We make toys and construction kits, and want a forearm-worn hydraulic claw that also launches discs, sold as a kit for children from eight.
We have our own moulding, toolroom, assembly, printing and packing. Regular suppliers cover pressed, turned and wire parts, rubber, hose, textiles, fasteners and small electrics.

1. We need 60,000 kits a year. A child must be able to build one with a small screwdriver and a coin, without glue.
2. It has two plays: picking things up and firing discs. One hand movement changes between them, and the play not chosen must stay still.
3. The wearer's fingers are the only power. The circuit is filled with tap water at home. It must suit either arm.
4. It picks up objects up to 75 mm across and 100 g, such as an empty bottle. Small objects must not be squeezed out of the jaws.
5. The jaws close on a pull of at most 40 N, and a disc fires at no more than 70 N. The toy must stand a full pull of 160 N, and its water circuit 7 bar.
6. It holds at least eight discs and fires them singly. A disc leaves with no more than 80 mJ.
7. It fits a hand 80 mm across, and a forearm 50 mm wide and 35 to 50 mm thick. It stays on against a 30 N tug at the arm fastening, which one free hand can adjust.
8. Worn, it is at most 500 mm long, 180 mm wide and 220 mm high, in any position of its moving parts. It weighs at most 650 g.
9. It is used indoors, gets wet and is knocked against furniture. Fingers must not be trapped, and it must pass EN 71-1.

---

**What the brief asks of the mechanism**

A 160 N pull is the strength case; 40 N and 70 N are the effort cases. The jaws must open beyond 75 mm, so I take 84 mm between the pads, or 42 mm of closing per side. A bottle weighs 1 N. The hand lies in the middle of the toy, so anything that takes its pull must stand beside it.

**Getting enough stroke from a short pull**

1. *Two masters feed one slave at a time.* The grip moves 15 mm. A cylinder in a pod on each side of the hand drives the water, and all four bores are alike. The free slave therefore gets 2 × 15 = 30 mm, less 3 mm that I allow for play, swelling tubes and the barred slave's creep: 27 mm. A tube from each pod and one from the launch cylinder meet in a cross moulded on the claw cylinder's end.
   - The alternative is one master per slave in separate circuits. A slave then gets only 15 mm, while the launcher needs 23 to 25 mm. The firing load of about 30 N on that one master would also sit 67.5 mm off centre and cock the grip with 2 N·m.

2. *Pressure and springs.* At full pull each master takes 80 N, less 7 N of spring and 1 N of seal drag. Over 133 mm² that is 0.54 MPa, or 5.4 bar. At 7 bar the polycarbonate barrel sees 0.7 × 6.95 / 1.25 = 3.9 MPa of hoop stress. Springs of 5.2 N (master) and 4.6 N (slave) return everything against about 1 N of drag per seal. With the jaws shut they have risen to 6.6 and 7.2 N, so closing takes 2 × (6.6 + 1) + 2 × (7.2 + 1) = 32 N before hinge friction.

3. *Barrel retention.* The water pushes each barrel away from its cap. Two snap barbs hold it, each 4 mm wide with a 0.49 mm catch. At 7 bar they bear 93 N / 3.9 mm² = 24 MPa; acetal and polycarbonate yield at about 60.

**Jaws that do not squeeze the object out**

4. *Each jaw hangs on two 41 mm links.* A single hinge 95 mm behind the pad would turn each pad 26° to close 42 mm, and the resulting 52° wedge throws small objects out. The two links turn each pad by less than 4°, so the wedge stays below 8°. That small toe-in makes the tips meet first in spite of play.

5. *Force at the pads.* A 70 N pull leaves about 18 N at the claw rod, 9 N per side. Near shut, the push rod stands at 53° and gives the crank 0.15 N·m. The pad closes by 56 mm per radian there, so it presses with 0.15 / 0.056 = 2.7 N. With an assumed friction of 0.4, two pads hold 2.1 N against the bottle's 1 N.

6. *What the links cost.* At full pull the pad force is about 9 N. It acts 120 mm from the crank's jaw pin, and the front link resists it on only 12.8 mm, so the link carries about 85 N, and rather more when only the tips touch. Each link therefore runs in both decks, and I size each deck post for 60 N. The longest posts, in the upper deck, see 60 × 20 / 92 = 13 MPa.

7. *Knocks.* With the jaws open, each crank stands about 0.2 mm before a step in the lower deck's flank. A push on a tip goes into the deck there, not into the push rod's pins.

**Choosing a play without a valve**

8. *The magazine is the selector.* It slides 8 mm up or down and carries a gate. Lifted, the gate stands before the launcher's pusher. Lowered, it stands before the claw's slider. A water valve would add a moving seal under 7 bar. At full pull the gate takes 72 N less about 6 N of spring and drag, or 66 N, at a lever of 5.5 mm on a 21.6 × 3 section: 363 / 32.4 = 11 MPa.
   - The pusher waits 1 mm behind the gate, and its creep shows on the open cradle. The slider waits only 0.15 mm behind, because 1 mm would swing the open jaws forward by about 5 mm at each shot. The gate's bevelled end eases the slider back if it stands too near. With 0.1 mm of play behind the slider and 0.2 mm before the gate, the mouldings may be out by about 0.4 mm before it binds.
   - The faces that meet lean by 1° at most. At full pull they lift the gate with 66 × 0.017 = 1.1 N, while friction of only 0.1 holds 6.6 N, so the detent still keeps the magazine down.

9. *It cannot be changed in mid-stroke.* The slider's shoulders pass under the lifted gate and hold it up while the claw works.

**Firing a disc with a slow piston**

10. *Stored energy.* A rod moving at about 50 mm/s would only push a disc out. So the disc must first spread two acetal arms by 5.5 mm each; once past them, it is pinched out. I estimate 4 m/s. A 2.3 g disc then carries ½ × 0.0023 × 16 = 18 mJ.

11. *Discs.* They are hollow polyethylene rings of 44 × 5 mm, with flush ribs so that they slide either way up. The magazine holds ten.

**Hand and forearm**

12. *Grip.* Four hollows at 22 mm pitch give 88 mm. Runners 45.5 mm long keep the grip square under an uneven pull. At full stroke 12 mm of each finger cell stays open before the palm rest's blunt lip.

13. *Cuff.* It is 56 mm wide inside and drops 24 mm in 4 mm steps, so the height runs from 31.5 to 55.5 mm. Two sprung tongues hold it, and lifting their ends lets it down. Pods and cuff are symmetrical, so either arm fits.

**Making**

- At 60,000 kits a year, every plastic piece but the bought tubes is injection moulded, mostly with 1.2 to 1.8 mm walls and draft.
- ABS: decks, tail, jaws, struts, pods, grip, palm rest and launcher housing, for stiffness and snap fits.
- Acetal: links, cranks, slider, pusher, selector, disc holder, rods and cylinder caps, because they slide or spring.
- Polycarbonate: barrels, tube nuts, magazine and side blocks, all clear; the barrels also hold pressure.
- Polypropylene: cuff and strap. TPE: tip covers. Polyethylene: discs.
- Springs: coiled stainless wire, because they may get wet.
- Bought: silicone double-lip piston cups, 5 × 3 mm polyurethane tube, and 22 thread-forming screws, all 2.6 × 8.

**Assembly and service**

1. Build the four cylinders, the two jaws and the palm rest with its grip.
2. Build the launcher on the upper deck.
3. Screw the rear covers to the tail, and the tail to the lower deck. Lay in side blocks, jaws, push rods, slider and claw cylinder.
4. Close the decks with four screws from below and a quarter-turn cap at the nose.
5. Fit the cuff and strap under the tail, and clamp them with the saddle.
6. Fit the side plates, inner struts and palm rest. Lay in the master cylinders, snap on the outer struts, set on the hub discs and lock each hub with a coin.
7. Hold the toy tail up under water with the tubes off, and pump until no air comes. Let go, flush the tubes, push them on under water and tighten their nuts. Load the discs.

To top up the water, only the tubes come off.

**Check against the brief**

1. Volume, tools and no glue: met; all pieces suit moulding, coiling or purchase, with one screw size and coin-slotted caps. Whether a child of eight manages the snaps, springs and tube nuts: to be tested.
2. Two plays, one movement: met. Staying still: missed by a little. When the claw works, the barred pusher creeps about 1 mm to its gate, which moves no disc. When a disc is fired, the barred slider moves at most 0.45 mm: 0.1 mm of play behind it, 0.15 mm to its gate and 0.2 mm with the gate in its sleeve. With the arm level the push rod's two eyes have 0.4 mm of play, which is 0.4 / 0.85 = 0.47 mm at the slider. The 0.02 mm to spare is less than moulding tolerance, so it isn't shown that the jaws don't follow. With the arm pointing down their own weight makes them follow, by up to about 2.3 mm. This stays open: the open jaws need a detent, the push rods' eyes a little more play and the pusher a smaller gap, unless the buyer counts so little as still.
3. Finger power, either arm: met; the grip is the only drive, and pods and cuff are symmetrical. Tap water: to be tested for the air a home filling leaves.
4. 75 mm and 100 g: met by calculation, with an 84 mm opening and 2.1 N of hold at the weakest point on a 70 N pull. On 40 N that hold is only about 0.5 N; the buyer must say whether 40 N also limits holding. Small objects: met by calculation; each pad leans by less than 4°, and friction of 0.4 holds up to 22°.
5. Closing effort: about 32 N plus hinge friction, to be tested. Firing: estimated at 60 N, to be tested. Full pull and 7 bar: to be tested. The sections calculated hold, with at most 13 MPa in ABS, which yields at about 40, but they don't cover every piece in the path, nor the tubes' hold on their barbs; these must be worked out before release.
6. Discs: met with ten; the 5.7 mm high channel lets out one 5 mm disc at a time. Energy: about 18 mJ, to be tested.
7. Hand and forearm: met, at 88 mm, and 56 mm by 31.5 to 55.5 mm. Tug: met by calculation; 15 N on each 16 × 1.6 mm pawl is 0.6 MPa, and each of the saddle's two screws takes about 36 N, or 1 MPa on its thread, because the strap pulls 38 mm behind them and the saddle levers on its front edge. The saddle bends there at 30 × 38 / 64 = 18 MPa (ABS yields at about 40), the strap's bar at 15 × 14 / 19 = 11 MPa (polypropylene: about 30). One-handed adjustment: met for tightening; to be tested for letting down, since both tongues must be pulled outward together.
8. Size: met, at about 450 mm with the jaws shut, 160 mm wide, and 198 mm high with the magazine up. Mass: estimated at 570 g, to be weighed.
9. Wet: not shown; the springs are stainless, but the screws' material isn't set and must be stainless too. Knocks, finger traps and EN 71-1: to be tested.

Weak spots:
- The claw holds only while the hand pulls.
- There is no reservoir. The disc leaves at about 23 to 25 mm of the 27 mm stroke, so a little trapped air stops the launcher first. If discs stick after a home filling, the grip's stroke must grow.
- The play can be changed only with both pistons at rest.

design.py (build123d, millimetres) builds the pieces and their assembly, and ends with product, the parts list, where each made piece names the folder of its shop programs. Its other words: bodies: what moves as one, the first standing still; joins: how the copies of a body hold; joints: a tree, each at 0 in the pose drawn; after: joints that move first; holds_by: the pair that keeps a setting, or hand, or load; stops: copies that meet at the end of a range; loops: pins that close a linkage; couples: gears, screws, belts and cables; followers: pushed along until they touch; springs: their two ends; cables: drawn only; order: each copy with the way it comes from, and how far; show: about six seconds of the product at work; stands: false if it is held, hung or bolted down; comes_out: pulls right out; limbs: a latch, tab or flap that bends as part of its piece; carries: the load of its use; yearly: how many are made in a year; spec: the ratings, loads, sizes and flows of such a product; drives: what moves each axis; tools: tool points with their payload. Part 1 of 3:

FILE: design.py
"""Forearm-worn hydraulic claw with a disc launcher.

The fingers pull the grip into the palm rest. It drives a master cylinder in each pod. Both feed a cross on the claw
cylinder in the tail, and through it the launch cylinder on top. The magazine chooses which of the two moves: lifted it
bars the launcher, pushed down it bars the claw. The jaws point to -x; the wearer's left is -y.
Each moulding is drawn with its mould opening along z.
"""
import math

from build123d import *


# ---- Moulding
WALL, DRAFT, PLAY = 1.8, 1, 0.2
SCREW, SCREW_LENGTH, SCREW_HEAD = 2.6, 8, 4.9  # thread-forming pan head
PILOT, CLEARANCE, BOSS, COUNTERBORE = 2.1, 3, 5.6, 5.6
PEG, LEAD_IN, COLLAR, COLLAR_WALL = 3, 0.6, 2.5, 1.4
TAB_WIDTH, TAB_LENGTH, TAB_NOSE, TAB, TAB_NOTCH, BARB = 8, 5, 1.2, 1.1, 2.8, 0.5  # snap tabs

# ---- Axes
GRIP_STROKE, LOST_STROKE = 15, 3  # the barred slave's way to its gate, the play and the swelling tubes take some of the water
STROKE, CLAW_STROKE = 2 * GRIP_STROKE - LOST_STROKE, 22.2  # two masters feed one slave of their own bore; the pads meet well before the grip's stop
JAW_SWING, PUSH_ROD_SWING, MAGAZINE_LIFT, CUFF_DROP, FLIGHT = 81, 22, 8, 24, 220
SEAM_Z, DECK_Z = 119, 134
PIVOT_X, PIVOT_Y, JAW_Z = -66, 25, 105  # post of the right jaw's front link
LINK_LENGTH, LINK_STEP = 41, (26, 7)  # the crank's post stands so far from it: each jaw hangs on a parallelogram
TOE_IN = 0.8  # the jaw's pins stand so much further apart than the posts, so that the pads meet tip first in spite of the play
CRANK_X, CRANK_Y = PIVOT_X + LINK_STEP[0], PIVOT_Y + LINK_STEP[1]
CRANK_R, CRANK_ANGLE, PUSH_ROD, SLIDER_PIN_Y = 13, -2, 47, 7
CRANK_PIN = Vector(CRANK_R, 0).rotate(Axis.Z, CRANK_ANGLE)
PUSH_ROD_ANGLE = math.degrees(math.asin((CRANK_Y + CRANK_PIN.Y - SLIDER_PIN_Y) / PUSH_ROD))
SLIDER_PIN_X = CRANK_X + CRANK_PIN.X + PUSH_ROD * math.cos(math.radians(PUSH_ROD_ANGLE))
HUB_X, HUB_Z, HUB_R, STRUT_Y = 7, 105, 27.5, 62
GRIP_Z, MASTER_Y = 26, 67.5
MAGAZINE_X, CUFF_X = 11.5, 130
LAUNCH_HEIGHT = 14
MASTER_X, CLAW_X, LAUNCH_X = 7, 124, 78  # mouths of the barrels

# ---- Cylinders
BARREL_D, BARREL_LENGTH, BARREL_END = 16, 65, 1.7
BORE, BORE_MOUTH = 12.8, 13.9  # half a degree of draft, which the seal's lips follow
FLANGE_D, FLANGE = 17.6, 2
SPIGOT_D, SPIGOT_PITCH, SPIGOT, NOZZLE_D, NOZZLE, PORT, THROAT = 7, 1, 4, 3.6, 6, 1.5, 3.2  # the spigot has a moulded M7 thread
HOSE_BARB_D, HOSE_BARB = 4, 3  # for tube of 3 bore
CROSS_AT, CROSS_D, CROSS_ARM = 70, 8, 8.5  # from the claw barrel's mouth
CAP_D, CAP_WALL, CAP_SKIRT, CAP_CATCH = 21, 1.6, 9, 4
ROD_D, NECK_D, NECK_FLATS, NECK, KNOB = 4.4, 3, 2.2, 2.4, 2
PISTON, SEAL, SEAL_D, SEAL_WAIST, SEAL_FACE = 7, 5.5, 13.6, 12.2, 1.5  # the seal before it is fitted
SEAL_LIP, SEAL_LIP_LENGTH = 0.6, 2  # the lips are bent, not squeezed: by 0.2 to 0.4, and together they press with about 3 N
HEAD_D, HEAD, HEAD_NECK_D, HEAD_CORE, STRETCH = 8.8, 2, 7.4, 4.4, 0.2  # the rod's head, which stretches the seal
SLAVE_PISTON = BARREL_LENGTH - BARREL_END - 0.1  # from the mouth to the seal's face: at rest a slave is fully in
MASTER_PISTON = SLAVE_PISTON - GRIP_STROKE - 1.5  # the grip's stop comes before the barrel's end
SLAVE_NECK, MASTER_NECK, FORK = 6.8, 48, 2  # from the mouth to the middle of the neck
SPRING_D, SPRING_WIRE, SPRING_COILS, SLAVE_FREE, MASTER_FREE = 8, 0.6, 24, 96, 90  # at rest 4.6 and 5.2 N, against at most 1 N of drag in each seal
SLAVE_SPRING, MASTER_SPRING = SLAVE_PISTON - PISTON, MASTER_NECK - FORK / 2 - CAP_WALL
TUBE_D, TUBE_BORE, TUBE_SWELL = 5, 3, 5.7
NUT_AF, NUT_LENGTH, NUT_CONE_D, NUT_BORE = 9.6, 10.5, 5.9, 5.3
SEAT_R, RIB = BARREL_D / 2 + 0.3, 1.4

# ---- Decks (heights from the seam)
DECK_TOP, NOSE_TOP, NOSE_RECESS, BELLY, CHIN, TRAY_FLOOR = DECK_Z - SEAM_Z, 9.5, 8.3, -33, -27, -14
FLANK_Y, WAIST_Y, SHOULDER_X, WAIST_X, TAIL_X, TAIL_END = 50, 41, 60, 64, 108, 136
MOUTH_X, LOCK_X, BROW = -31.5, -56, 2
NOSE = [(-83, 0, 100), (-65.5, 48, 8), (-33, 48.5), (-27, FLANK_Y)]
NOSE_PANEL = [(-86, 21), (-34, 26), (-34, -26), (-86, -21)]
NOSE_SETBACK = 0.7  # the panel runs on down the front slope
TAIL = [(WAIST_X, WAIST_Y), (TAIL_X - 1, WAIST_Y), (TAIL_X + 1, FLANK_Y), (TAIL_END, FLANK_Y)]
DECK_SCREWS = [(44, 35), (44, -35)]
TRAY_SCREWS = [(122, 41), (122, -41)]
LAP_SCREWS = [(57, 22), (57, -22)]  # the tray's floor laps into the lower deck
TAIL_LUG, TAIL_LUG_HALF = (TAIL_END - 3.8, TAIL_END - 0.3, FLANK_Y - 1, FLANK_Y + 1.2), 3.5
SADDLE_SCREWS = [(92, 27), (92, -27)]
GUIDE_XS, GUIDE_D = (20, 78), 5
PIVOT_D, JOURNAL, POST_D, LINK_HUB, POST_PAD = 6, 7, 9.6, 7, 1.4
PIVOTS, CRANK_PIVOTS = [(PIVOT_X, PIVOT_Y), (PIVOT_X, -PIVOT_Y)], [(CRANK_X, CRANK_Y), (CRANK_X, -CRANK_Y)]
HOOK_XS, HOOK_Y, HOOK_TIP, HOOK_UNDER = (8.5, 17), 42.6, 38.6, 7.2
BLOCK_Z, BLOCK_XS, BLOCK_WALL = 0.5, (80, 97), 1.5
KEY, KEY_NECK, KEY_HEAD, KEY_DEPTH = 2, 5, 9, 2.4  # the side blocks' T-shaped keys
BLOCK_STEPS = [(72, 92, 6, 6), (87.5, 106, 7.5, 10)]  # from x, to x, half height, depth
COVER_Y, COVER_PEG_Y, COVER_FIX_Z, COVER_LENGTH = 20, 33, -6.5, 27
COVER_PLAN = [(13, -13), (FLANK_Y, -13, 4), (FLANK_Y, 14.5, 6), (13, 14.5)]
FIN, FIN_YS = [(12.5, 0), (21, 0), (20.6, 8), (17.5, 13), (17, 21), (14.5, 25), (12.5, 25)], (18, 39)
VENT_YS, VENT_ZS, VENT = (19, 43), (-1, 4, 9), 2.6
CLAW_RIBS = (CLAW_X - CAP_WALL - PLAY - RIB, CLAW_X + CAP_SKIRT + PLAY)

# ---- Quarter-turn lock caps
LOCK_D, LOCK_HEAD, LOCK_SHANK, LOCK_GRIP = 26, 3.6, 10, 25
LUG_R, LUG_WIDTH, LUG, CLICK = 7.6, 4, 2.4, 0.55
BUTTON_AT, BUTTON_D, BUTTON_SEAT = (52, -38), 15, 1.5
BUTTON_STEM, BUTTON_BARB_WIDTH, BUTTON_GRIP = 5, 2.2, 8
NOSE_LOCK_Z, HUB_LOCK = 5.2, 10.8  # undersides of the heads
HUB_PEGS, HUB_PEG_D = [(HUB_X - 17, HUB_Z), (HUB_X + 17, HUB_Z)], 8

# ---- Jaws (from the pivot, as on the right side)
JAW_WALL, PAD_X, PAD_Y, TIP_R, TIP_HALF, PAD_WALL = 1.5, -95, 17, 24, 4.6, 2
JAW_SHANK = [(-84, 22), (-46, 22), (-40, 27), (-40, 36), (-84, 35)]
JAW_MIDDLE = [(-47, 21.4), (-20, 25), (-5, 21), (18, 21), (33, 38), (33, 46), (24, 52), (-41, 41), (-54, 38)]
JAW_ARMOUR = [(-40, 44, 2.5), (-32, 33), (-10, 32), (-4, 37), (2, 30), (20, 30), (20, 51), (1, 52.5), (-20, 49.5, 60)]
JAW_HEEL = [(-2, 28), (5, 20.4), (18.5, 20.4), (35, 38), (38, 48, 4), (32, 55, 5), (2, 54.5), (-6, 41)]
JAW_TIERS = [(JAW_SHANK, TIP_HALF, 0.8), (JAW_MIDDLE, 6.5, 1), (JAW_ARMOUR, 8.2, 1.6), (JAW_HEEL, 9.4, 1.8)]
TIP_CENTRE = (PAD_X, PAD_Y - 1)
LINK, LINK_WIDTH, LINK_HUB_D, PIN_D = 4, 8.4, 9, 4
JAW_PIN_D, EYE_D, EYE = 5, 8, 11  # the links' tall eyes keep the jaw level
LID_WALL, LID_RIM, LID_BARB = 1.2, -LINK / 2 - 0.3, 2.9
BEAD_Y, BEAD_WIDTH, BEAD_LENGTH, BEAD = 25, 3, 14, 0.7  # the tip cover's catch
# snap barbs: place on the outer wall, the way it faces, height of the catch
JAW_TABS = [((PAD_X - TIP_R / 2, PAD_Y - 1 + TIP_R * math.sin(math.radians(60))), 120, LID_RIM), ((-62, 22), -90, LID_RIM),
            ((-47.5, 39.5), 103, -4.4), ((-12.5, 23), -105, LID_RIM), ((14, 54.7), 91, -7.2)]
JAW_PINS = [(0, LINK_LENGTH), (LINK_STEP[0] + TOE_IN, LINK_STEP[1] + LINK_LENGTH)]
JAW_SLOT = [(-LINK_WIDTH / 2 - 0.4, 15), (40, 15), (40, 53.1), (28, 53.1), (-LINK_WIDTH / 2 - 0.4, 32)]
SLIDER, SLIDER_HALF, CRANK_ARM, PUSH_ROD_WIDTH, PUSH_ROD_EYE, FORK_WIDTH = 3, 8, 6, 5, 6.8, 8.4
PUSH_ROD_Z = JAW_Z + LINK / 2 + PLAY
CRANK_STOP_X = CRANK_X + TOE_IN / 2 + LINK_WIDTH / 2 + PLAY  # the open jaws' cranks lean on the lower deck's flanks here
SLIDER_Z = PUSH_ROD_Z + SLIDER + PLAY

# ---- Struts and pods (x and z as in the product, depths outward from the seam)
INNER_DEPTH, RING_DEPTH, STRUT_DEPTH, POD_DEPTH = 7, 8, 5, 15.5
STRUT = [(-55, 36), (-53, 48, 6), (-31, 67, 45), (-17.5, 96), (13, 96), (11, 73, 14), (4, 65), (-3, 61), (-10, 54, 10), (-13, 36)]
POD = [(-61, 14, 4), (-55, 8), (-51.5, 7.5), (-45.5, 0, 3), (-37, 0, 3), (-30, 8), (36, 9, 4), (41, 19), (46, 19), (46, 33), (50, 37), (50, 45, 3),
       (20, 40.5, 60), (-20, 42.5, 200), (-61, 41, 4)]
STRUT_BLADES = [[(-20, 73), (-6, 76.5), (1, 80), (-16, 92)],
                [(-42, 43), (-36, 43), (-22, 60), (-6, 64), (4, 67), (10, 75), (-4, 69.5), (-24, 65)],
                [(-28, 43), (-13.5, 43), (-11.6, 53.4), (-5.4, 60), (-12, 59), (-21, 54)]]
# snap tabs: place on the outer wall, the way it faces, depth of the shell there
STRUT_TABS = [((-61, 28), 180, POD_DEPTH), ((-47.5, 52.75), 130.8, STRUT_DEPTH), ((-23.1, 84), 155, STRUT_DEPTH), ((40, 43.5), 98.5, POD_DEPTH), ((8, 8.6), -89, POD_DEPTH),
              ((HUB_X - HUB_R * math.sin(math.radians(20)), HUB_Z + HUB_R * math.cos(math.radians(20))), 110, RING_DEPTH)]
POD_WINDOW = [(-53, 18, 2), (-33, 18), (-29, 14.5), (3, 14.5), (3, 34), (-53, 34, 3)]
POD_FOOT = [(-56, 16.5), (-36, 16.5), (-32.5, 8.5), (-38, 2), (-43.5, 2)]
POD_ARROW, POD_DIMPLE = [(34.5, 35.5), (44, 35.5), (41, 27.5)], ((-55.6, 36.8), (-53.8, 37.6), 2.2)
BAND_XS, BAND_R, BAND_HALF, BAND_FLOOR, GUARD, HUB_BORE = (3, 32), 12.5, 11.4, 13.2, 5, 20
MASTER_DEPTH = MASTER_Y - STRUT_Y
POD_RIBS = (MASTER_X - CAP_WALL - PLAY - RIB, MASTER_X + CAP_SKIRT + PLAY)
PLATE_BACK, PLATE_FACE, BLADE_FACE = FLANK_Y - STRUT_Y, -4, 0
WING = [(10, 124), (58, 140, 3), (63, 137, 3), (63, 131), (58, 127), (58, 112), (10, 92)]
WING_BLADE = [(20, 104), (43, 113), (47, 118), (61, 120), (61, 109), (42, 95), (33, 89), (20, 97)]
LUG_FACE, WING_STUD, LUG_STUD, WING_SLITS = -2, (59, 135), (-23.6, 115), [(53, 119.5, 128), (40, 125, 131)]
NOSE_LUG = [(-28, 119, 4), (-28, 111, 4), (-5, 98), (-5, 114), (-17, 124)]

# ---- Grip and palm rest
FINGER_PITCH, GRIP_FRONT, GRIP_REAR, GRIP_HALF, GRIP_HEIGHT, GRIP_ROUND = 22, -61, -27.5, 48, 12, 4.4
SCALLOP, CUSP_R, HOLLOW_R, CELL_RIB, CELL_FRONT = 7, 5, 11, 2.4, 3.1
CUSPS = [k * FINGER_PITCH for k in range(-2, 3)]
TONGUE_XS, TONGUE, TONGUE_END = (-54, -19), 3.6, STRUT_Y - 3.5
FINGER_X, FINGER_END = MASTER_X - MASTER_NECK - NECK / 2 - KNOB - 0.05, MASTER_Y + 3  # it pushes the master rod's tip
RUNNER_XS, RUNNER = (-59.5, -14), 6.4  # they keep the grip square under an uneven pull
SLOT_RIB_Z, SLOT_RIB_END = 6.8, -16  # ribs behind the wall that the runners bear on
SKID_END = -20.5  # the grip's ribs reach into the palm rest and carry its lip
PALM_HALF, PALM_LIP, PALM_MOUTH, PALM_SCREW_X, PALM_SCREW_Z = STRUT_Y - INNER_DEPTH, -25.5, 6.5, -11, 6.3  # at full stroke 12 of each cell stay open before the lip
PALM_PEG_X, PALM_PEG_Z, PALM_PEG_D, PALM_PEG, PALM_POST_Y = -21, 5.9, 2.6, 3, 20
PALM_ROWS = [(-PALM_HALF - 1, 6, 9.6), (-28, 7.5, 10.2), (0, 13, 12.6), (28, 7.5, 10.2), (PALM_HALF + 1, 6, 9.6)]  # y, rear x, height
PALM_GROOVES = (-12, 0, 12)

# ---- Launcher (heights from the deck)
DISC_D, DISC_HOLE, DISC, DISC_WALL, DISCS = 44, 20, 5, 1, 10
DISC_RIBS = 12
FLOOR, MUZZLE, HOOD_TOP = 1.5, 7.2, 24
MAGAZINE_R, MAGAZINE_WALL, MAGAZINE_FOOT, MAGAZINE_TOP, MAGAZINE_LIP = 24.2, 1.2, 9, 52.5, 5
MAGAZINE_BARB, MAGAZINE_CATCH = 6, 2.2
SELECTOR_R, SELECTOR_TOP, LEG_XS, LEG_R, LEDGE_R = 26, 14, (-7, 14), 25, 19.5
# The selector's gate and its two guides reach down through sleeves in the deck: outlines about the magazine's axis
GATE_XS, GATE_HALF, GATE_DROP, GATE_GAP, GATE_LAP = (20, 23), 10.8, 16, 1, 5
GUIDE_HALF, GUIDE_YS, GUIDE_DROP, SLEEVE = 4, (22.2, 24.4), 22, 1.5
GATE_STOP = MAGAZINE_X + GATE_XS[1] + GATE_GAP  # the pusher waits here
SLIDER_STOP = GATE_STOP - GATE_GAP - PLAY / 2  # the slider waits closer, or the open jaws would nod at each shot; the drafts leave 0.15 to the gate
HOOD_SCREWS = [(35, 34), (35, -34), (46, 23), (46, -23)]
HOOD_SHOULDER, HOOD_BACK, ROOF_LIP, ROOF_TOP = 15.5, 22, -32, 20.5
HOOD_BUTTRESS = (-17, -12, 9.4, 13)
HOOD_YOKE, HOOD_HALF, HOOD_WAIST, HOOD_END = (0, 25), 38.2, 27, 50
HOOD_WING = [(19, 22), (19, 35), (29, 38), (39, 38), (42, 33), (42, 22)]
HOOD_FOOT = [(-25, 33), (-21, 36), (0, 37), *((x, HOOD_HALF) for x in HOOD_YOKE), *HOOD_WING[2:5], (42, HOOD_WAIST), (HOOD_END, HOOD_WAIST)]
CRADLE_XS, CRADLE_SCREWS, CRADLE_SEAT_X = (HOOD_END + 0.4, 132), [(104, 31), (104, -31)], 126
CRADLE_PEGS = [(60, 0), (112, 0)]
CRADLE_NUT_AF, CRADLE_CHEEK, CRADLE_CHEEK_END = 7, 12.5, 128
CRADLE_STEP, CRADLE_RAIL, CRADLE_EAR = 5, 10.5, [(94, 24), (100, 35), (108, 35), (111, 31), (111, 24)]
CLIP_XS = (LAUNCH_X + CAP_SKIRT + PLAY, 101)
CAP_REST_XS = (LAUNCH_X + FLANGE + 1, LAUNCH_X + CAP_SKIRT - 1)  # cheeks under the cap's ears
HOLDER_R, HOLDER_BACK, HOLDER_SIDE, HOLDER_HEIGHT = 26.6, 3.9, 3.3, 10  # a C-spring that thins toward its tips
ARM_ROOT, ARM_SWING = (27, 9.2), 8  # from the magazine's axis
NUB_AT, NUB_R = (-15.6, 18), 1.5  # a disc spreads each by 5.5
HOLDER_STOP_D, HOLDER_STOP_ANGLE = 3.2, 33
DETENT_Z, DETENT_WIDTH, DETENT_NOSE, DETENT_RAMP, DETENT_WINDOW, DETENT_SWING = 29.5, 6, 22.3, 5, 4.2, 6  # the nose still catches once the holder and the magazine have taken up their play
DETENT_LEAD = 0.7  # the window for clamping lies this much lower, so that the ramp carries the lifted magazine's weight
BLADE_WIDTH, BLADE, BLADE_GAP = 14, 3.2, 2.5  # the blade goes back well clear of the next disc
BLADE_RAMP, BLADE_RISE, BLADE_TAIL, BLADE_TAIL_LENGTH = 1.8, 0.7, 2, 6  # the ramp under its nose, and its two square tails

# ---- Cuff (y and z as in the product)
CUFF_LENGTH, CUFF_IN, CUFF_OUT, CUFF_TOP, CUFF_SHOULDER, CUFF_FLOOR, CUFF_BOTTOM = 34, 28, 43.5, 102, 95, 65, 59
CUFF_WALL, CUFF_SCREW_Y, CUFF_SCREW_Z, KEEPER = 1.4, 21, 63.2, 3.2
BUCKLE_HALF, BUCKLE_LENGTH, BUCKLE, CUFF_BAND = 11, 7, 2.4, 0.8
STRAP_WIDTH, STRAP, STRAP_BAR, STRAP_Y, STRAP_ROOT = 16, 2.2, 2.7, 41.2, 96.2
STRAP_RIBS, STRAP_RIB_PITCH, STRAP_END, STRAP_POCKET, STRAP_POCKET_PITCH = 8, 1.6, 67.5, 3.2, 4.7
RAIL_Y, RAIL, RAIL_LUG, RAIL_END = CUFF_IN + CUFF_WALL + PLAY, 3.2, 2, 68
RACK_Y, TOOTH_PITCH, TOOTH, TOOTH_RAMP, TOOTH_HOOK, PAWL_Z, PAWL_PRELOAD, PAWL_SWING = 39.2, 4, 1.6, 2.6, 10, 70.5, 0.4, 6
SADDLE_DEPTH, SADDLE_HALF, SADDLE_END = 8, 38.6, 150
SADDLE_RIBS, SADDLE_RIB_PITCH, SADDLE_RIB_X = 13, 3.5, 88

CUT = Mode.SUBTRACT
SKIN_THEN_ROOM = ((0, Mode.ADD), (WALL, CUT))


# ======== Features

def outline(corners, inset=0.0, least=0.0):
    """A sketch through corners (x, y) or (x, y, radius), set in by inset. A radius that would shrink below least is left sharp."""
    points = [Vector(c[0], c[1]) for c in corners]
    sense = math.copysign(1, sum(a.cross(b).Z for a, b in zip(points, points[1:] + points[:1])))
    ends = []
    for k, corner in enumerate(corners):
        come, go = (points[k] - points[k - 1]).normalized(), (points[(k + 1) % len(points)] - points[k]).normalized()
        turn = math.atan2(come.cross(go).Z, come.dot(go))
        at = points[k] + Vector(0, 0, sense).cross(come + go) * (inset / (1 + come.dot(go)))
        r = corner[2] - inset * math.copysign(1, turn * sense) if len(corner) > 2 else 0
        if r > least + 0.1:
            run = r * math.tan(abs(turn) / 2)
            ends.append((at - come * run, at + (go - come).normalized() * (r / math.cos(turn / 2) - r), at + go * run))
        else:
            ends.append((at,))
    edges = []
    for here, there in zip(ends, ends[1:] + ends[:1]):
        if len(here) == 3:
            edges.append(Edge.make_three_point_arc(*here))
        if (there[0] - here[-1]).length > 1e-5:
            edges.append(Edge.make_line(here[-1], there[0]))
    return Face(Wire(edges))


def box(x0, x1, y0, y1, r=0):
    return [(x, y, r)[:3 if r else 2] for x, y in ((x0, y0), (x1, y0), (x1, y1), (x0, y1))]


def flip(corners):
    return [(x, -y, *r) for x, y, *r in corners]


def whole(half):
    """Both sides of an outline that is symmetric about y = 0."""
    return half + flip([c for c in half if c[1]])[::-1]


def slot(a, b, width):
    """Corners of a round-ended slot between two centres."""
    a, b = Vector(*a), Vector(*b)
    along = (b - a).normalized() * width / 2
    across = Vector(-along.Y, along.X)
    return [(p.X, p.Y, width / 2) for p in (a - along - across, b + along - across, b + along + across, a - along + across)]


def drafted(sketch, z0, z1, angle):
    """The sketch, true at z0, extruded to z1 with its sides leaning in by angle."""
    solid = Solid.extrude(Pos(0, 0, z0) * sketch, (0, 0, z1 - z0))
    if not angle:
        return solid
    sides = [f for f in solid.faces() if abs(f.normal_at().Z) < 0.5]
    return solid.draft(sides, Plane((0, 0, z0), z_dir=(0, 0, z1 - z0)), angle)


def prism(corners, z0, z1, draft=DRAFT, edge=0.0, wall=0.0):
    """A drafted extrusion with a chamfer of edge round its far face. With wall: the room inside it."""
    way = math.copysign(1, z1 - z0)
    z1, edge = z1 - way * wall, max(edge - 0.6 * wall, 0)
    lean = (abs(z1 - z0) - edge) * math.tan(math.radians(draft))
    solid = drafted(outline(corners, wall, max(lean, 0) + edge), z0, z1 - way * edge, draft)
    return solid.fuse(drafted(outline(corners, wall + lean, edge), z1 - way * edge, z1, 45)) if edge else solid


def pad(corners, z0, z1, mode=Mode.ADD, on=Plane.XY, twin=False, **shape):
    """Adds or cuts a prism; twin: and its like on the other side of y = 0."""
    add([on * prism(c, z0, z1, **shape) for c in ([corners, flip(corners)] if twin else [corners])], mode=mode)


def pin(at, d, z0, z1, draft=0.5):
    """A round of diameter d at z0 that tapers toward z1."""
    length, plane = abs(z1 - z0), Plane((*at, z0), x_dir=(1, 0, 0), z_dir=(0, 0, z1 - z0))
    return Solid.make_cone(d / 2, d / 2 - length * math.tan(math.radians(draft)), length, plane) if draft else Solid.make_cylinder(d / 2, length, plane)


def posts(places, d, z0, z1, mode=Mode.ADD, on=Plane.XY, draft=0.5):
    add([on * pin(at, d, z0, z1, draft) for at in places], mode=mode)


def holes(places, d, z0, z1, on=Plane.XY, draft=0.0):
    posts(places, d, z0, z1, CUT, on, draft)


def turned(profile, at=(0, 0), mode=Mode.ADD, on=Plane.XY):
    """Adds or cuts the profile (r, z) revolved about an upright axis."""
    add(on * Pos(*at) * Solid.revolve(Plane.XZ * outline(profile), 360, Axis.Z), mode=mode)


def pegs(places, d, z0, z1):
    """Locating pegs with a lead-in."""
    way = math.copysign(1, z1 - z0)
    for at in places:
        turned([(0, z0), (d / 2, z0), (d / 2, z1 - way * LEAD_IN), (d / 2 - LEAD_IN / 2, z1), (0, z1)], at)


def collars(places, d, z0, z1):
    """Rings with a lead-in, which take the ends of bosses of diameter d."""
    r, way = (d + PLAY) / 2, math.copysign(1, z1 - z0)
    for at in places:
        turned([(r, z0), (r + COLLAR_WALL, z0), (r + COLLAR_WALL - 0.05, z1), (r + LEAD_IN, z1), (r, z1 - way * LEAD_IN)], at)


def sockets(places, d, depth, mouth, end):
    """Bores with a lead-in, tapered like their journals of diameter d; beyond depth they are cored narrower."""
    r, way = (d + PLAY) / 2, math.copysign(1, end - mouth)
    for at in places:
        turned([(0, mouth), (r + LEAD_IN, mouth), (r, mouth + way * LEAD_IN), (r - depth / 100, mouth + way * depth), (r - 0.3, mouth + way * depth), (r - 0.5, end), (0, end)], at, CUT)


def hexagon(across_flats, at=(0, 0)):
    return [(at[0] + p.X, at[1] + p.Y) for p in (Vector(across_flats / math.sqrt(3), 0).rotate(Axis.Z, 60 * k) for k in range(6))]


def facets(points, mode=Mode.ADD):
    """Adds or cuts the faceted body between these points and their likes on the other side of y = 0."""
    ConvexPolyhedron([(x, side * y, z) for x, y, z in points for side in (1, -1)], mode=mode)


def keyhole():
    """The opening that a lock cap's shank and lugs pass, with the lugs along x."""
    lugs = outline(box(-LUG_R - PLAY, LUG_R + PLAY, -LUG_WIDTH / 2 - PLAY, LUG_WIDTH / 2 + PLAY))
    return Face(Wire.make_circle(LOCK_SHANK / 2 + PLAY)).fuse(lugs).faces()[0]


def click_ribs():
    """Sections (across, height) of the two ribs that a lock cap's lugs ride over and come to rest between."""
    foot = LUG_WIDTH / 2 - 0.1
    return [[(side * (foot + x), z) for x, z in ((-0.5, -0.3), (0.8, CLICK), (1.2, CLICK), (2.5, -0.3))] for side in (1, -1)]


def keyholes(at, z0, z1):
    add(Pos(*at) * drafted(keyhole(), z0, z1, 0), mode=CUT)


def tab_frame(at, facing):
    """On a shell's outer wall at the seam, with x pointing outward."""
    return Plane((*at, 0), x_dir=(math.cos(math.radians(facing)), math.sin(math.radians(facing)), 0))


def snap_tab(at, facing, root):
    """A tab that grows from the skin at root and hooks into a window of the other shell. It bends from the top of the wall's notch, by 2.2%."""
    face, catch = -WALL - 0.45, TAB_NOSE - TAB_LENGTH
    side = [(face - 2 * TAB, root), (0.6 - WALL, root), (0.6 - WALL, TAB_NOTCH), (face, TAB_NOTCH), (face, catch), (BARB - WALL, catch),
            (BARB - WALL, catch - 0.3), (face + 0.3, -TAB_LENGTH), (face - 2 * TAB, -TAB_LENGTH)]
    blade = prism(box(face - TAB, 1, 1 - TAB_WIDTH / 2, TAB_WIDTH / 2 - 1), -TAB_LENGTH, root, -0.6)
    return tab_frame(at, facing) * (SIDE * prism(side, -TAB_WIDTH, TAB_WIDTH, 0) & blade)


def tab_way(facing):
    """The side of the mould that a tab's slide draws out to; those of a strut's front edge all leave forward."""
    return 2 if facing > 130 else round(facing / 90) % 4


def tab_passage(at, facing, wall, inner, reach, z0, z1, width=TAB_WIDTH):
    """What a slide sweeps beside a tab, from inner to reach outside the wall."""
    skew = math.tan(math.radians(90 * tab_way(facing) - facing))
    return tab_frame(at, facing) * prism([(x, y + (x + wall) * skew) for x, y in box(inner, reach, -width / 2, width / 2)], z0, z1, 0)


def strut_notch(at, facing, reach=1.0, foot=0.0):
    """It frees a tab from the outer strut's wall, and takes a tongue of the inner strut."""
    return tab_passage(at, facing, WALL, -WALL - 0.45, reach, TAB_NOTCH, foot)


def strut_window(at, facing, reach=1.0):
    return tab_passage(at, facing, WALL, -WALL - 0.6, reach, TAB_NOSE + 0.05 - TAB_LENGTH, -TAB_LENGTH - 0.1)


def jaw_window(at, facing, catch, reach=1.0):
    return tab_passage(at, facing, JAW_WALL, -JAW_WALL - 0.6, reach, catch - 0.05, catch + LID_BARB + 0.1)


def mirrored(part, about):
    with BuildPart() as other:
        add(part)
        mirror(about=about, mode=Mode.REPLACE)
    return other.part


SIDE = Plane.XZ  # sketch in x and z, depth toward -y
END = Plane.YZ  # sketch in y and z, depth toward +x


# ======== Body

def hook_window(side):
    """The steel that forms a deck hook's underside passes through the deck here."""
    return prism(box(HOOK_XS[0] - 0.3, HOOK_XS[1] + 0.3, side * (HOOK_TIP - 0.2), side * HOOK_Y), DECK_TOP - WALL, DECK_TOP + HOOK_UNDER, 0.6)


def claw_seat(root):
    """The claw cylinder's cap lies between two ribs."""
    for x in CLAW_RIBS:
        pad(box(x - 0.05, x + RIB + 0.05, -14, 14), root, 0, draft=0.5)
    holes([(0, 0)], 2 * SEAT_R, CLAW_RIBS[0] - 1, TAIL_END + 1, END)


def selector_tongues():
    """Outline and depth of the selector's gate and of its two guides."""
    guide = box(-GUIDE_HALF, GUIDE_HALF, *GUIDE_YS)
    return [(box(*GATE_XS, -GATE_HALF, GATE_HALF), GATE_DROP), (guide, GUIDE_DROP), (flip(guide), GUIDE_DROP)]


def key_notches(depth):
    """For the side blocks' keys, half in the deck and half in the tray."""
    for x in BLOCK_XS:
        pad(box(x - KEY / 2 - 0.3, x + KEY / 2 + 0.3, WAIST_Y - 4, WAIST_Y + 1), 0, depth, CUT, twin=True, draft=3)


def make_upper_deck():
    plan = whole(NOSE + [(SHOULDER_X, FLANK_Y)] + TAIL)
    nose = whole([(-81.5, 0, 100), (-64.4, 46.6, 8), (-20, 46.6)])
    mouth = whole([(-80, 0, 100), (-63.6, 45.6, 6), (-20, 45.6)])
    back = whole([(-45, 0, 150), (-35.5, 47.2), (SHOULDER_X - 1.5, 47.2), (WAIST_X - 0.2, WAIST_Y - 0.4), (TAIL_X - 0.7, WAIST_Y - 0.4), (TAIL_X + 1.3, FLANK_Y - 0.4), (TAIL_END - 0.4, FLANK_Y - 0.4)])
    ceiling, guides = DECK_TOP - WALL + 0.2, [(x, 0) for x in GUIDE_XS]
    with BuildPart() as deck:
        pad(plan, 0, 2.6, edge=0.6)
        pad(nose, 1.5, NOSE_TOP, draft=18, edge=0.4)
        pad(NOSE_PANEL, NOSE_TOP + 0.1, NOSE_RECESS, CUT, draft=30)
        add(prism(NOSE_PANEL, NOSE_TOP + 0.1, 2.6, 30) - prism(nose, 1.5, NOSE_TOP + 2, 18, wall=NOSE_SETBACK), mode=CUT)
        pad(back, 1.5, DECK_TOP, edge=3.2)
        # stepped cheeks above the hubs
        facets([(-32, 48.4, 1), (-27, 48.2, 9), (-26.5, 46.5, 10), (0, 46.5, 10), (0, 48.2, 9), (0, 48.4, 1)])
        facets([(-25, 49.7, 1), (-9, 49.4, 11.5), (-7.5, 45.5, 14.9), (SHOULDER_X - 3, 45.5, 14.9), (SHOULDER_X - 0.6, 49.4, 11.5), (SHOULDER_X - 0.3, 49.7, 1)])
        turned([(0, 11), (BUTTON_D / 2 + 1.6, 11), (BUTTON_D / 2 + 1.5, DECK_TOP - 0.5), (BUTTON_D / 2 + 1, DECK_TOP + BUTTON_SEAT), (0, DECK_TOP + BUTTON_SEAT)], BUTTON_AT)
        pad(box(*TAIL_LUG), 0, TAIL_LUG_HALF, twin=True, edge=0.5)
        pad(mouth, 0, 2.5, CUT)
        pad(nose, 2, NOSE_TOP - 0.8, CUT, draft=18, wall=WALL + 0.4)
        pad(back, 0, DECK_TOP, CUT, edge=3.2, wall=WALL)
        pad(whole([(-22, 44), (-8, 47.5), (SHOULDER_X - 3, 47.5), (SHOULDER_X - 2, 44)]), 0, DECK_TOP - WALL - 0.2, CUT, edge=2.6)
        # the brow hangs over the mouth
        add((prism(plan, 0, -BROW) - prism(mouth, 0, -BROW, -DRAFT)) & prism(box(-90, MOUTH_X - 0.4, -60, 60), 0, -BROW))
        # seat of the lock cap
        posts([(LOCK_X, 0)], LOCK_D + 4.4, NOSE_RECESS - 1, NOSE_LOCK_Z - WALL, draft=3)
        holes([(LOCK_X, 0)], LOCK_D + 1, NOSE_TOP, NOSE_LOCK_Z, draft=2)
        keyholes((LOCK_X, 0), 0, NOSE_TOP)
        # sockets for the links' journals and the slider's guides, and ribs that hold the push rods down
        hub, slider = JAW_Z + LINK_HUB / 2 + PLAY - SEAM_Z, SLIDER_Z + SLIDER + PLAY - SEAM_Z
        under_skin = prism(nose, 1.5, NOSE_RECESS, 18, wall=0.8).fuse(prism(back, 1.5, DECK_TOP, edge=3.2, wall=1), prism(mouth, 1.5, hub, 0))
        add([pin(at, POST_D + 0.2, ceiling, hub) & under_skin for at in PIVOTS + CRANK_PIVOTS])
        sockets(PIVOTS + CRANK_PIVOTS, PIVOT_D, JOURNAL + 0.4, hub, NOSE_RECESS - 2.4)
        posts(guides, POST_D - 0.6, ceiling, slider)
        sockets(guides, GUIDE_D, 4, slider, ceiling - 1)
        pad(box(CRANK_X + 3.6, CRANK_X + 24, 29.2, 30.8), ceiling, SLIDER_Z - SEAM_Z, twin=True, draft=0.5)
        posts(DECK_SCREWS + TRAY_SCREWS, BOSS, ceiling, 0)
        holes(DECK_SCREWS + TRAY_SCREWS, PILOT, 0, 12, draft=0.6)
        holes(HOOD_SCREWS + CRADLE_SCREWS, CLEARANCE, 10, DECK_TOP)
        holes(CRADLE_PEGS, PEG + PLAY, 10, DECK_TOP)
        claw_seat(ceiling)
        for corners, drop in selector_tongues():  # sleeves that keep the magazine upright over its whole lift
            foot = DECK_TOP - drop + MAGAZINE_LIFT
            add(Pos(MAGAZINE_X, 0) * drafted(outline(corners, -PLAY - SLEEVE), ceiling, foot, 0.5))
            add(Pos(MAGAZINE_X, 0) * drafted(outline(corners, -PLAY), DECK_TOP, foot, 0.5), mode=CUT)
        # hooks for the launcher
        pad(box(*HOOK_XS, HOOK_Y - 0.3, HOOK_Y + 2.2), DECK_TOP - 0.5, DECK_TOP + HOOK_UNDER, twin=True, draft=0.5)
        pad(box(HOOK_XS[0] + 0.1, HOOK_XS[1] - 0.1, HOOK_TIP + 0.1, HOOK_Y + 2.1), DECK_TOP + HOOK_UNDER, DECK_TOP + HOOK_UNDER + WALL, twin=True, edge=0.6)
        add([hook_window(1), hook_window(-1)], mode=CUT)
        catch = DECK_TOP + BUTTON_SEAT - BUTTON_GRIP + 0.1
        posts([BUTTON_AT], BUTTON_STEM + 3.2, ceiling, catch)
        holes([BUTTON_AT], BUTTON_STEM + PLAY + 0.15, DECK_TOP + BUTTON_SEAT, catch, draft=0.6)
        key_notches(BLOCK_Z + KEY_NECK / 2 + PLAY)
    return deck.part


def hub_openings(reach):
    """The keyhole and peg holes of a hub, through the left flank."""
    inside = FLANK_Y - WALL - CLICK - 0.6
    return [SIDE * Pos(HUB_X, HUB_Z - SEAM_Z) * drafted(keyhole(), inside, reach, 0),
            *(SIDE * pin((x, z - SEAM_Z), HUB_PEG_D + PLAY, inside, reach, 0) for x, z in HUB_PEGS)]


def guide_post(x, floor):
    """The slider rides on its shoulder; its pin ends in a socket of the upper deck."""
    seat = SLIDER_Z - SEAM_Z - 0.1
    posts([(x, 0)], POST_D - 0.6, floor + 1, seat)
    turned([(0, seat), (GUIDE_D / 2, seat), (GUIDE_D / 2 - 0.06, seat + 5.8), (GUIDE_D / 2 - LEAD_IN, seat + 6.8), (0, seat + 6.8)], (x, 0))
    holes([(x, 0)], POST_D - 4.2, floor, seat - WALL, draft=0.5)
    holes([(x, 0)], GUIDE_D - 2.6, seat - WALL, seat + 5, draft=0.6)


def screw_wells(places, floor):
    """Hollow posts from the floor up to the seam, for screws driven from below."""
    posts(places, COUNTERBORE + 4, floor + 1, 0)
    holes(places, COUNTERBORE + 0.5, floor, -WALL, draft=0.5)
    holes(places, CLEARANCE, -WALL - 1, 0)


def make_lower_deck():
    plan = whole(NOSE[:2] + [(CRANK_STOP_X - 10, NOSE[2][1]), (CRANK_STOP_X - 4, FLANK_Y), (SHOULDER_X, FLANK_Y), (WAIST_X - PLAY, WAIST_Y + 0.4)])
    shoulder, lock_top = JAW_Z - LINK_HUB / 2 - PLAY - SEAM_Z, NOSE_LOCK_Z - LOCK_GRIP + WALL + 0.1
    with BuildPart() as deck:
        for wall, mode in SKIN_THEN_ROOM:
            pad(plan, 0, BELLY, mode, edge=1.5, wall=wall)
        # open nose for the jaws' links; a step in its edge stops the cranks, and keeps a knock on a jaw off the push rod's pins
        step = PUSH_ROD_Z - 3 * PLAY - SEAM_Z  # the push rods' eyes pass over it
        pad([(-90, CHIN), (CRANK_STOP_X - 0.3, CHIN, 3), (CRANK_STOP_X, step), (MOUTH_X - 0.3, step), (MOUTH_X, 1), (-90, 1)], -60, 60, CUT, SIDE, draft=0)
        # the tail tray lies in the notch of the rear wall
        pad(whole([(TRAY_FLOOR, WAIST_Y - WALL - 0.3), (1, WAIST_Y - WALL)]), SHOULDER_X - 2, WAIST_X + 1, CUT, Plane((0, 0, 0), (0, 0, 1), (1, 0, 0)), draft=0)
        pad(slot(PIVOTS[0], CRANK_PIVOTS[0], 2 * POST_D - 2), BELLY + 1, BELLY + WALL + POST_PAD, twin=True, draft=20)
        posts(PIVOTS + CRANK_PIVOTS, POST_D + 0.2, BELLY + 1, shoulder)
        sockets(PIVOTS + CRANK_PIVOTS, PIVOT_D, JOURNAL + 0.4, shoulder, BELLY + WALL)
        pad(box(SLIDER_PIN_X - STROKE - 4, SLIDER_PIN_X + 4, SLIDER_PIN_Y - 0.8, SLIDER_PIN_Y + 0.8), BELLY + 1, PUSH_ROD_Z - PLAY - SEAM_Z, twin=True, draft=0.5)  # rails under the push rods
        posts([(LOCK_X, 0)], 2 * LUG_R + 5, BELLY + 1, lock_top)
        holes([(LOCK_X, 0)], 2 * LUG_R + 1.4, BELLY, lock_top - WALL, draft=0.5)
        for rib in click_ribs():
            pad([(LOCK_X + x, lock_top - WALL - z) for x, z in rib], -LUG_R - 0.8, LUG_R + 0.8, on=SIDE, draft=0)
            for side in (1, -1):
                wall = Plane((HUB_X, side * (FLANK_Y - WALL), 0), (1, 0, 0), (0, side * math.tan(math.radians(DRAFT)), 1))
                pad([(x, -side * z) for x, z in rib], BELLY + 2, HUB_Z - SEAM_Z + LUG_R + 1, on=wall, draft=0)
        keyholes((LOCK_X, 0), BELLY, 0)
        guide_post(GUIDE_XS[0], BELLY)
        screw_wells(DECK_SCREWS, BELLY)
        collars(DECK_SCREWS, BOSS - PLAY, 0, COLLAR)
        posts(LAP_SCREWS, BOSS + 0.3, BELLY + 1, TRAY_FLOOR)
        for x, y in LAP_SCREWS:
            pad(box(x + 2, WAIST_X - 1.5, y - 0.8, y + 0.8), BELLY + 1, TRAY_FLOOR - COLLAR - PLAY, draft=0.5)
        holes(LAP_SCREWS, PILOT, TRAY_FLOOR, TRAY_FLOOR - 7.2)
        holes(LAP_SCREWS, CLEARANCE, BELLY, TRAY_FLOOR - 7.2 - WALL, draft=0.6)
        holes(HOOD_SCREWS, COUNTERBORE, BELLY, BELLY + WALL)  # a driver reaches the hood's screws through these
        openings = hub_openings(FLANK_Y + 1)
        add(openings + [o.mirror(Plane.XZ) for o in openings], mode=CUT)
    return deck.part


def cover_fixings(reach):
    """Holes for the rear covers' screws and pegs, through the tray's end wall."""
    return [END * pin((side * y, COVER_FIX_Z), d, TAIL_END - WALL - 0.4, reach, 0) for side in (1, -1) for y, d in ((COVER_Y, CLEARANCE), (COVER_PEG_Y, PEG + PLAY))]


def make_tail_tray():
    with BuildPart() as tray:
        for wall, mode in SKIN_THEN_ROOM:
            pad(whole([(WAIST_X - 10, WAIST_Y)] + TAIL[1:]), 0, TRAY_FLOOR, mode, edge=1.2, wall=wall)
        pad([(WAIST_X - 12, 1), (WAIST_X, 1), (WAIST_X + 0.3, TRAY_FLOOR - 1), (WAIST_X - 12, TRAY_FLOOR - 1)], -60, 60, CUT, SIDE, draft=0)
        pad(box(*TAIL_LUG), 0, -TAIL_LUG_HALF, twin=True, edge=0.5)
        lap_x, lap_y = LAP_SCREWS[0]
        pad(box(lap_x - 5, WAIST_X + 2, -lap_y - 5, lap_y + 5), TRAY_FLOOR + WALL, TRAY_FLOOR)
        collars(LAP_SCREWS, BOSS, TRAY_FLOOR, TRAY_FLOOR - COLLAR)
        holes(LAP_SCREWS, CLEARANCE, TRAY_FLOOR, TRAY_FLOOR + WALL)
        for x in BLOCK_XS:  # the wall is as thick as the deck's where a side block stands on it
            pad(box(x - 4, x + 4, WAIST_Y - KEY_DEPTH + 0.05, WAIST_Y - 1), TRAY_FLOOR + 1, 0, twin=True, draft=0.5)
        key_notches(BLOCK_Z - KEY_NECK / 2)
        guide_post(GUIDE_XS[1], TRAY_FLOOR)
        screw_wells(TRAY_SCREWS, TRAY_FLOOR)
        collars(TRAY_SCREWS, BOSS - PLAY, 0, COLLAR)
        collars(SADDLE_SCREWS, COUNTERBORE + 4, TRAY_FLOOR, TRAY_FLOOR - COLLAR)
        posts(SADDLE_SCREWS, BOSS, TRAY_FLOOR + 1, TRAY_FLOOR + 8.5)
        holes(SADDLE_SCREWS, PILOT, TRAY_FLOOR, TRAY_FLOOR + 7.2)
        claw_seat(TRAY_FLOOR + 1)
        add(cover_fixings(TAIL_END + 1), mode=CUT)
    return tray.part


def make_saddle():
    """Ribbed rest for the forearm; it clamps the strap under the tail."""
    step = CUFF_X - CUFF_LENGTH / 2 - 1.5
    plan = whole([(WAIST_X + PLAY, SADDLE_HALF), (step, SADDLE_HALF), (step, CUFF_IN - 2), (SADDLE_END, CUFF_IN - 2, 5)])
    with BuildPart() as saddle:
        for wall, mode in SKIN_THEN_ROOM:
            pad(plan, 0, -SADDLE_DEPTH, mode, edge=1.2, wall=wall)
        rib = prism(box(-0.9, 0.9, -1.4, 1.4), 0, 1.4 - SADDLE_DEPTH, 2)
        with Locations((SADDLE_RIB_X, 0)), GridLocations(SADDLE_RIB_PITCH, 2 * SADDLE_HALF + 0.4, SADDLE_RIBS, 2):
            add(rib)
        screw_wells(SADDLE_SCREWS, -SADDLE_DEPTH)
        pad(box(CUFF_X - STRAP_WIDTH / 2 - PLAY, CUFF_X + STRAP_WIDTH / 2 + PLAY, -30, 30), 0, -STRAP_BAR, CUT)
    return saddle.part


def make_right_rear_cover():
    """Drawn with x across the body and y up from the seam; z runs to the rear."""
    with BuildPart() as cover:
        pad(COVER_PLAN, 0, COVER_LENGTH, draft=2.5, edge=1.5)
        pad(box(47, FLANK_Y + 1, -8, 2, 1.5), 0, COVER_LENGTH - 6, draft=2.5, edge=0.6)
        for y in FIN_YS:
            add(END * prism(FIN, y - 2, y + 2, 0) & prism(box(y - 1.4, y + 1.4, 10, 22), 0, COVER_LENGTH, 0.5))
        pad(COVER_PLAN, 0, COVER_LENGTH, CUT, draft=2.5, edge=1.5, wall=WALL)
        for z in VENT_ZS:
            pad(box(*VENT_YS, z - VENT / 2, z + VENT / 2), COVER_LENGTH, COVER_LENGTH - WALL - 0.1, CUT)
        fixings = [(COVER_Y, COVER_FIX_Z), (COVER_PEG_Y, COVER_FIX_Z)]
        posts(fixings, BOSS + 0.5, COVER_LENGTH - 1, 0)
        posts(fixings[1:], PEG, 0, -2.6, draft=0)
        holes(fixings[:1], PILOT, 0, 9)
        holes(fixings[:1], PEG, COVER_LENGTH, 8, draft=0.5)
        holes(fixings[1:], PEG, COVER_LENGTH, 1.6, draft=0.5)
    return cover.part


def make_left_rear_cover():
    return mirrored(make_right_rear_cover(), Plane.YZ)


def key_neck(x, reach):
    """The deck's wall lies here, on both sides of a side block's key."""
    return [prism(box(x - KEY, x + KEY, side * KEY_NECK / 2, side * reach), 0, -KEY_DEPTH, 0) for side in (1, -1)]


def make_side_block():
    """Clear block on the tail's waist, keyed into the seam; z points outward."""
    with BuildPart() as block:
        for wall, mode in ((0, Mode.ADD), (BLOCK_WALL, CUT)):
            for x0, x1, half, depth in BLOCK_STEPS:
                pad(box(x0, x1, -half, half, 2), 0, depth, mode, edge=1, wall=wall)
        turned([(0, 5.5), (4.6, 5.5), (4.3, 8), (2.6, 8), (2.4, 10.5), (0, 10.5)], (BLOCK_XS[0], 0))
        turned([(3.2, 9.5), (4.4, 9.5), (4.2, 10.7), (3.4, 10.7)], (BLOCK_XS[1], 0))
        for x, (_, _, half, depth) in zip(BLOCK_XS, BLOCK_STEPS):
            pad(box(x - KEY / 2, x + KEY / 2, 1 - half, half - 1), 0, depth - 1.2, draft=-0.6)
            pad(box(x - KEY / 2, x + KEY / 2, -KEY_HEAD / 2, KEY_HEAD / 2), 0, -KEY_DEPTH - 1.6, draft=0.6)
            add(key_neck(x, KEY_HEAD), mode=CUT)
        holes([(BLOCK_XS[0], 0)], 2.2, 10.5, 5.5)
    return block.part


def make_lock_cap():
    """Slotted quarter-turn pin; the slot and the lugs lie along y."""
    r, tip = LOCK_SHANK / 2, -LOCK_GRIP - LUG
    with BuildPart() as cap:
        turned([(0, LOCK_HEAD), (LOCK_D / 2 - 1.8, LOCK_HEAD), (LOCK_D / 2 - 0.05, 1.8), (LOCK_D / 2, 0), (r, 0), (r - 0.25, tip), (r - 1.6, tip), (r - 1.9, -0.6), (0, -0.6)])
        for side in (1, -1):
            pad(box(-LUG_WIDTH / 2, LUG_WIDTH / 2, side * (r - 1), side * LUG_R), -LOCK_GRIP, tip + 0.1, edge=0.4)
        pad(box(-1.3, 1.3, -LOCK_D, LOCK_D), LOCK_HEAD, 1.4, CUT, draft=3)
    return cap.part


def make_button():
    """A slotted plug whose split stem snaps into the deck."""
    r, tip = BUTTON_STEM / 2, -BUTTON_GRIP - 2
    barb = [(r - 0.8, -BUTTON_GRIP), (r + 0.6, -BUTTON_GRIP), (r + 0.6, -BUTTON_GRIP - 0.5), (r - 0.3, tip), (r - 0.8, tip)]
    with BuildPart() as button:
        turned([(0, LOCK_HEAD), (BUTTON_D / 2 - 0.8, LOCK_HEAD, 2.4), (BUTTON_D / 2, 0), (r, 0), (r - 0.1, tip), (0, tip)])
        pad(box(-0.95, 0.95, -r - 1, r + 1), tip, 0, CUT)
        for side in (1, -1):
            pad([(side * x, z) for x, z in barb], -BUTTON_BARB_WIDTH / 2, BUTTON_BARB_WIDTH / 2, on=SIDE, draft=0)
        pad(box(-BUTTON_D, BUTTON_D, -0.8, 0.8), LOCK_HEAD, 2.2, CUT, draft=3)
    return button.part

# ======== Jaws

def jaw_tip(z0, z1, wall=0.0, draft=DRAFT):
    """The half-round end of an arm; with wall, the room inside it."""
    z1 -= math.copysign(wall, z1 - z0)
    return pin(TIP_CENTRE, 2 * (TIP_R - wall), z0, z1, draft) & prism(box(PAD_X - 30, PAD_X + 30, PAD_Y + PAD_WALL + PLAY + wall, 60), z0, z1, draft)


def bead_window(z0, z1):
    pad(box(PAD_X - BEAD_LENGTH / 2, PAD_X + BEAD_LENGTH / 2, BEAD_Y, BEAD_Y + BEAD_WIDTH), z0, z1, CUT, draft=0)


def make_right_jaw_shell():
    """The stepped arm, open underneath."""
    rim, ceiling = -JAW_TIERS[-1][1] - 0.1, JAW_TIERS[-1][1] - JAW_WALL
    with BuildPart() as shell:
        add([jaw_tip(0, TIP_HALF), jaw_tip(0, -TIP_HALF)])
        for corners, height, edge in JAW_TIERS:
            pad(corners, 0, height, edge=edge)
            pad(corners, 0, -height)
        add(jaw_tip(rim, TIP_HALF, JAW_WALL, 0.6), mode=CUT)
        for corners, height, edge in JAW_TIERS:
            pad(corners, rim, height, CUT, edge=edge, wall=JAW_WALL, draft=0.6)
        pad(JAW_SLOT, rim, -LID_RIM, CUT, draft=0.6)
        posts(JAW_PINS, EYE_D, ceiling + 0.3, EYE / 2 + 0.15)
        pad(box(JAW_PINS[1][0] - 2, JAW_PINS[1][0] + 2, JAW_PINS[1][1], 54), ceiling + 0.1, EYE / 2 + 0.4, draft=0.6)
        holes(JAW_PINS, JAW_PIN_D - 0.1, 0, ceiling + 0.3)
        bead_window(TIP_HALF, TIP_HALF - JAW_WALL)
        add([jaw_window(*tab) for tab in JAW_TABS], mode=CUT)
    return shell.part


def make_left_jaw_shell():
    return mirrored(make_right_jaw_shell(), Plane.XZ)


def make_right_jaw_lid():
    """Snaps into the arm from below and carries the pins of both links."""
    inset, floor, shoulder = JAW_WALL + PLAY, -JAW_TIERS[-1][1], EYE / 2 + 0.15
    back = -inset - LID_WALL
    barb = [(back + 0.1, -0.6), (-inset - 0.3, -0.6), (-inset - 0.3, 0), (BARB - JAW_WALL, 0), (BARB - JAW_WALL, 1), (-inset, LID_BARB), (back + 0.2, LID_BARB)]
    with BuildPart() as lid:
        for wall, mode in ((inset, Mode.ADD), (inset + LID_WALL, CUT)):
            add(jaw_tip(LID_RIM, -TIP_HALF - inset, wall), mode=mode)
            for corners, height, _ in JAW_TIERS:
                pad(corners, LID_RIM, -height - inset, mode, wall=wall)
        for at, facing, catch in JAW_TABS:
            if catch < LID_RIM:
                pad(box(back - 0.6, 0, -TAB_WIDTH / 2 - 0.7, TAB_WIDTH / 2 + 0.7), LID_RIM, catch, CUT, tab_frame(at, facing))
            pad(barb, 1 - TAB_WIDTH / 2, TAB_WIDTH / 2 - 1, on=tab_frame(at, facing) * Pos(0, 0, catch) * SIDE.location, draft=0)
        r, tip = JAW_PIN_D / 2, -floor - JAW_WALL + 0.1
        pad(box(JAW_PINS[1][0] - 2, JAW_PINS[1][0] + 2, JAW_PINS[1][1], 52.6), floor + 0.5, -shoulder - 0.3)
        holes(JAW_PINS, EYE_D + 0.4, -shoulder - 0.3, 0, draft=-0.6)
        for at in JAW_PINS:
            turned([(0, floor + 0.5), (r + 0.9, floor + 0.5), (r + 0.8, -shoulder), (r, -shoulder), (r - 0.12, tip - LEAD_IN), (r - 0.5, tip), (0, tip)], at)
        holes(JAW_PINS, JAW_PIN_D - 2.5, floor, tip - 1.5, draft=0.6)
        bead_window(-TIP_HALF, LID_WALL - TIP_HALF)
    return lid.part


def make_left_jaw_lid():
    return mirrored(make_right_jaw_lid(), Plane.XZ)


def make_tip_cover():
    """Its gripping face lies on z = 0; the two half-round cheeks rise along z."""
    r, outside = TIP_R + 1, TIP_HALF + 2.1
    with BuildPart() as cover:
        turned([(0, -outside), (r - 2.6, -outside), (r, -outside + 1.4), (r, outside - 1.4), (r - 2.6, outside), (0, outside)], (0, -1), on=SIDE)
        split(bisect_by=Plane.XY)
        pad(box(-r - 1, r + 1, -TIP_HALF - 0.05, TIP_HALF + 0.05), PAD_WALL, r, CUT, draft=0)
        bead = [(0.5, 0.05), (-BEAD, 0.05), (-BEAD, 1.3), (0.05, BEAD_WIDTH - 0.1), (0.5, BEAD_WIDTH - 0.1)]
        for side in (1, -1):
            pad([(side * (TIP_HALF + y), BEAD_Y - PAD_Y + z) for y, z in bead], PLAY - BEAD_LENGTH / 2, BEAD_LENGTH / 2 - PLAY, on=END, draft=0)
    return cover.part


def link(end):
    """A bar from its journals, which run in both decks, to its eye in the jaw."""
    r, hub, tip, core, bore = PIVOT_D / 2, LINK_HUB / 2, LINK_HUB / 2 + JOURNAL, PIVOT_D - 3.2, (JAW_PIN_D + PLAY) / 2
    for way in (1, -1):
        pad(slot((0, 0), end, LINK_WIDTH), 0, way * LINK / 2)
        turned([(x, way * z) for x, z in ((0, 0), (LINK_HUB_D / 2, 0), (LINK_HUB_D / 2 - 0.06, hub), (r, hub), (r - 0.06, tip - 0.8), (r - 0.5, tip), (0, tip))])
        posts([end], EYE_D, 0, way * EYE / 2)
        holes([(0, 0)], core + 0.2, way * tip, 0, draft=0.55)
    turned([(0, -EYE / 2), (bore + 0.3, -EYE / 2), (bore, 0.3 - EYE / 2), (bore - 0.1, EYE / 2), (0, EYE / 2)], end, CUT)  # tapered like its pin


def make_front_link():
    with BuildPart() as bar:
        link((0, LINK_LENGTH))
    return bar.part


def make_right_crank():
    """The jaw's rear link."""
    end = (CRANK_PIN.X, CRANK_PIN.Y)
    with BuildPart() as crank:
        for way in (1, -1):
            pad(slot((0, 0), end, CRANK_ARM), 0, way * LINK / 2)
        link((TOE_IN, LINK_LENGTH))
        pegs([end], PIN_D, LINK / 2, LINK / 2 + SLIDER + PLAY)
        holes([end], 1.8, -LINK / 2, LINK / 2, draft=0.5)
    return crank.part


def make_push_rod():
    eyes = [(0, 0), (PUSH_ROD, 0)]
    with BuildPart() as rod:
        pad(box(0, PUSH_ROD, -PUSH_ROD_WIDTH / 2, PUSH_ROD_WIDTH / 2), 0, SLIDER)
        posts(eyes, PUSH_ROD_EYE, 0, SLIDER, draft=DRAFT)
        holes(eyes, PIN_D + PLAY, 0, SLIDER)
    return rod.part


def make_left_crank():
    return mirrored(make_right_crank(), Plane.XZ)


def fork(x, height, front, back=0.0):
    """An upright plate whose slot takes the neck of a piston rod; gussets so long brace it in front and behind."""
    half = FORK / 2
    pad(box(x - half - 0.1, x + half + 0.1, -FORK_WIDTH / 2, FORK_WIDTH / 2), 1, height + 2.5, draft=0.5)
    gusset = [(x - half - front - 0.4, 1), (x + half - 0.3 + back, 1), (x + half - 0.3, height), (x - half - 0.6, height)]
    for side in (1, -1):
        add(SIDE * prism(gusset, -FORK_WIDTH, FORK_WIDTH, 0) & prism(box(x - 20, x + 20, side * (ROD_D / 2 + 0.2), side * FORK_WIDTH / 2), 1, height, 0.5))
    pad(box(x - 2, x + 2, -NECK_FLATS / 2 - 0.1, NECK_FLATS / 2 + 0.1), height + 3, height - NECK_D / 2 - 0.1, CUT, draft=0.5)


def make_slider():
    """Carries the claw piston's push to both push rods."""
    fork_x, pins = CLAW_X - SLAVE_NECK, [(SLIDER_PIN_X, SLIDER_PIN_Y), (SLIDER_PIN_X, -SLIDER_PIN_Y)]
    with BuildPart() as slider:
        pad(whole([(SLIDER_PIN_X - 4, 11, 3), (SLIDER_PIN_X + 6, 11, 3), (SLIDER_PIN_X + 12, SLIDER_HALF), (fork_x + 1.4, SLIDER_HALF)]), 0, SLIDER)
        for x in GUIDE_XS:
            pad(slot((x, 0), (x + STROKE, 0), GUIDE_D + PLAY), 0, SLIDER, CUT, draft=0)
        pad(box(SLIDER_PIN_X + 4, fork_x - PLAY, 5.8, 7.6), SLIDER - 0.5, SLIDER + 4, twin=True)
        # these shoulders butt on the selector's gate while it is down, and keep it up while the claw is at work
        pad(box(SLIDER_STOP, GATE_STOP + STROKE, 5.8, 7.6), SLIDER - 0.5, DECK_Z - GATE_DROP + GATE_LAP - SLIDER_Z, twin=True)
        pegs(pins, PIN_D, 0, -SLIDER - PLAY)
        holes(pins, 1.8, SLIDER, -1, draft=0.5)
        fork(fork_x, SEAM_Z - SLIDER_Z, 7)
    return slider.part
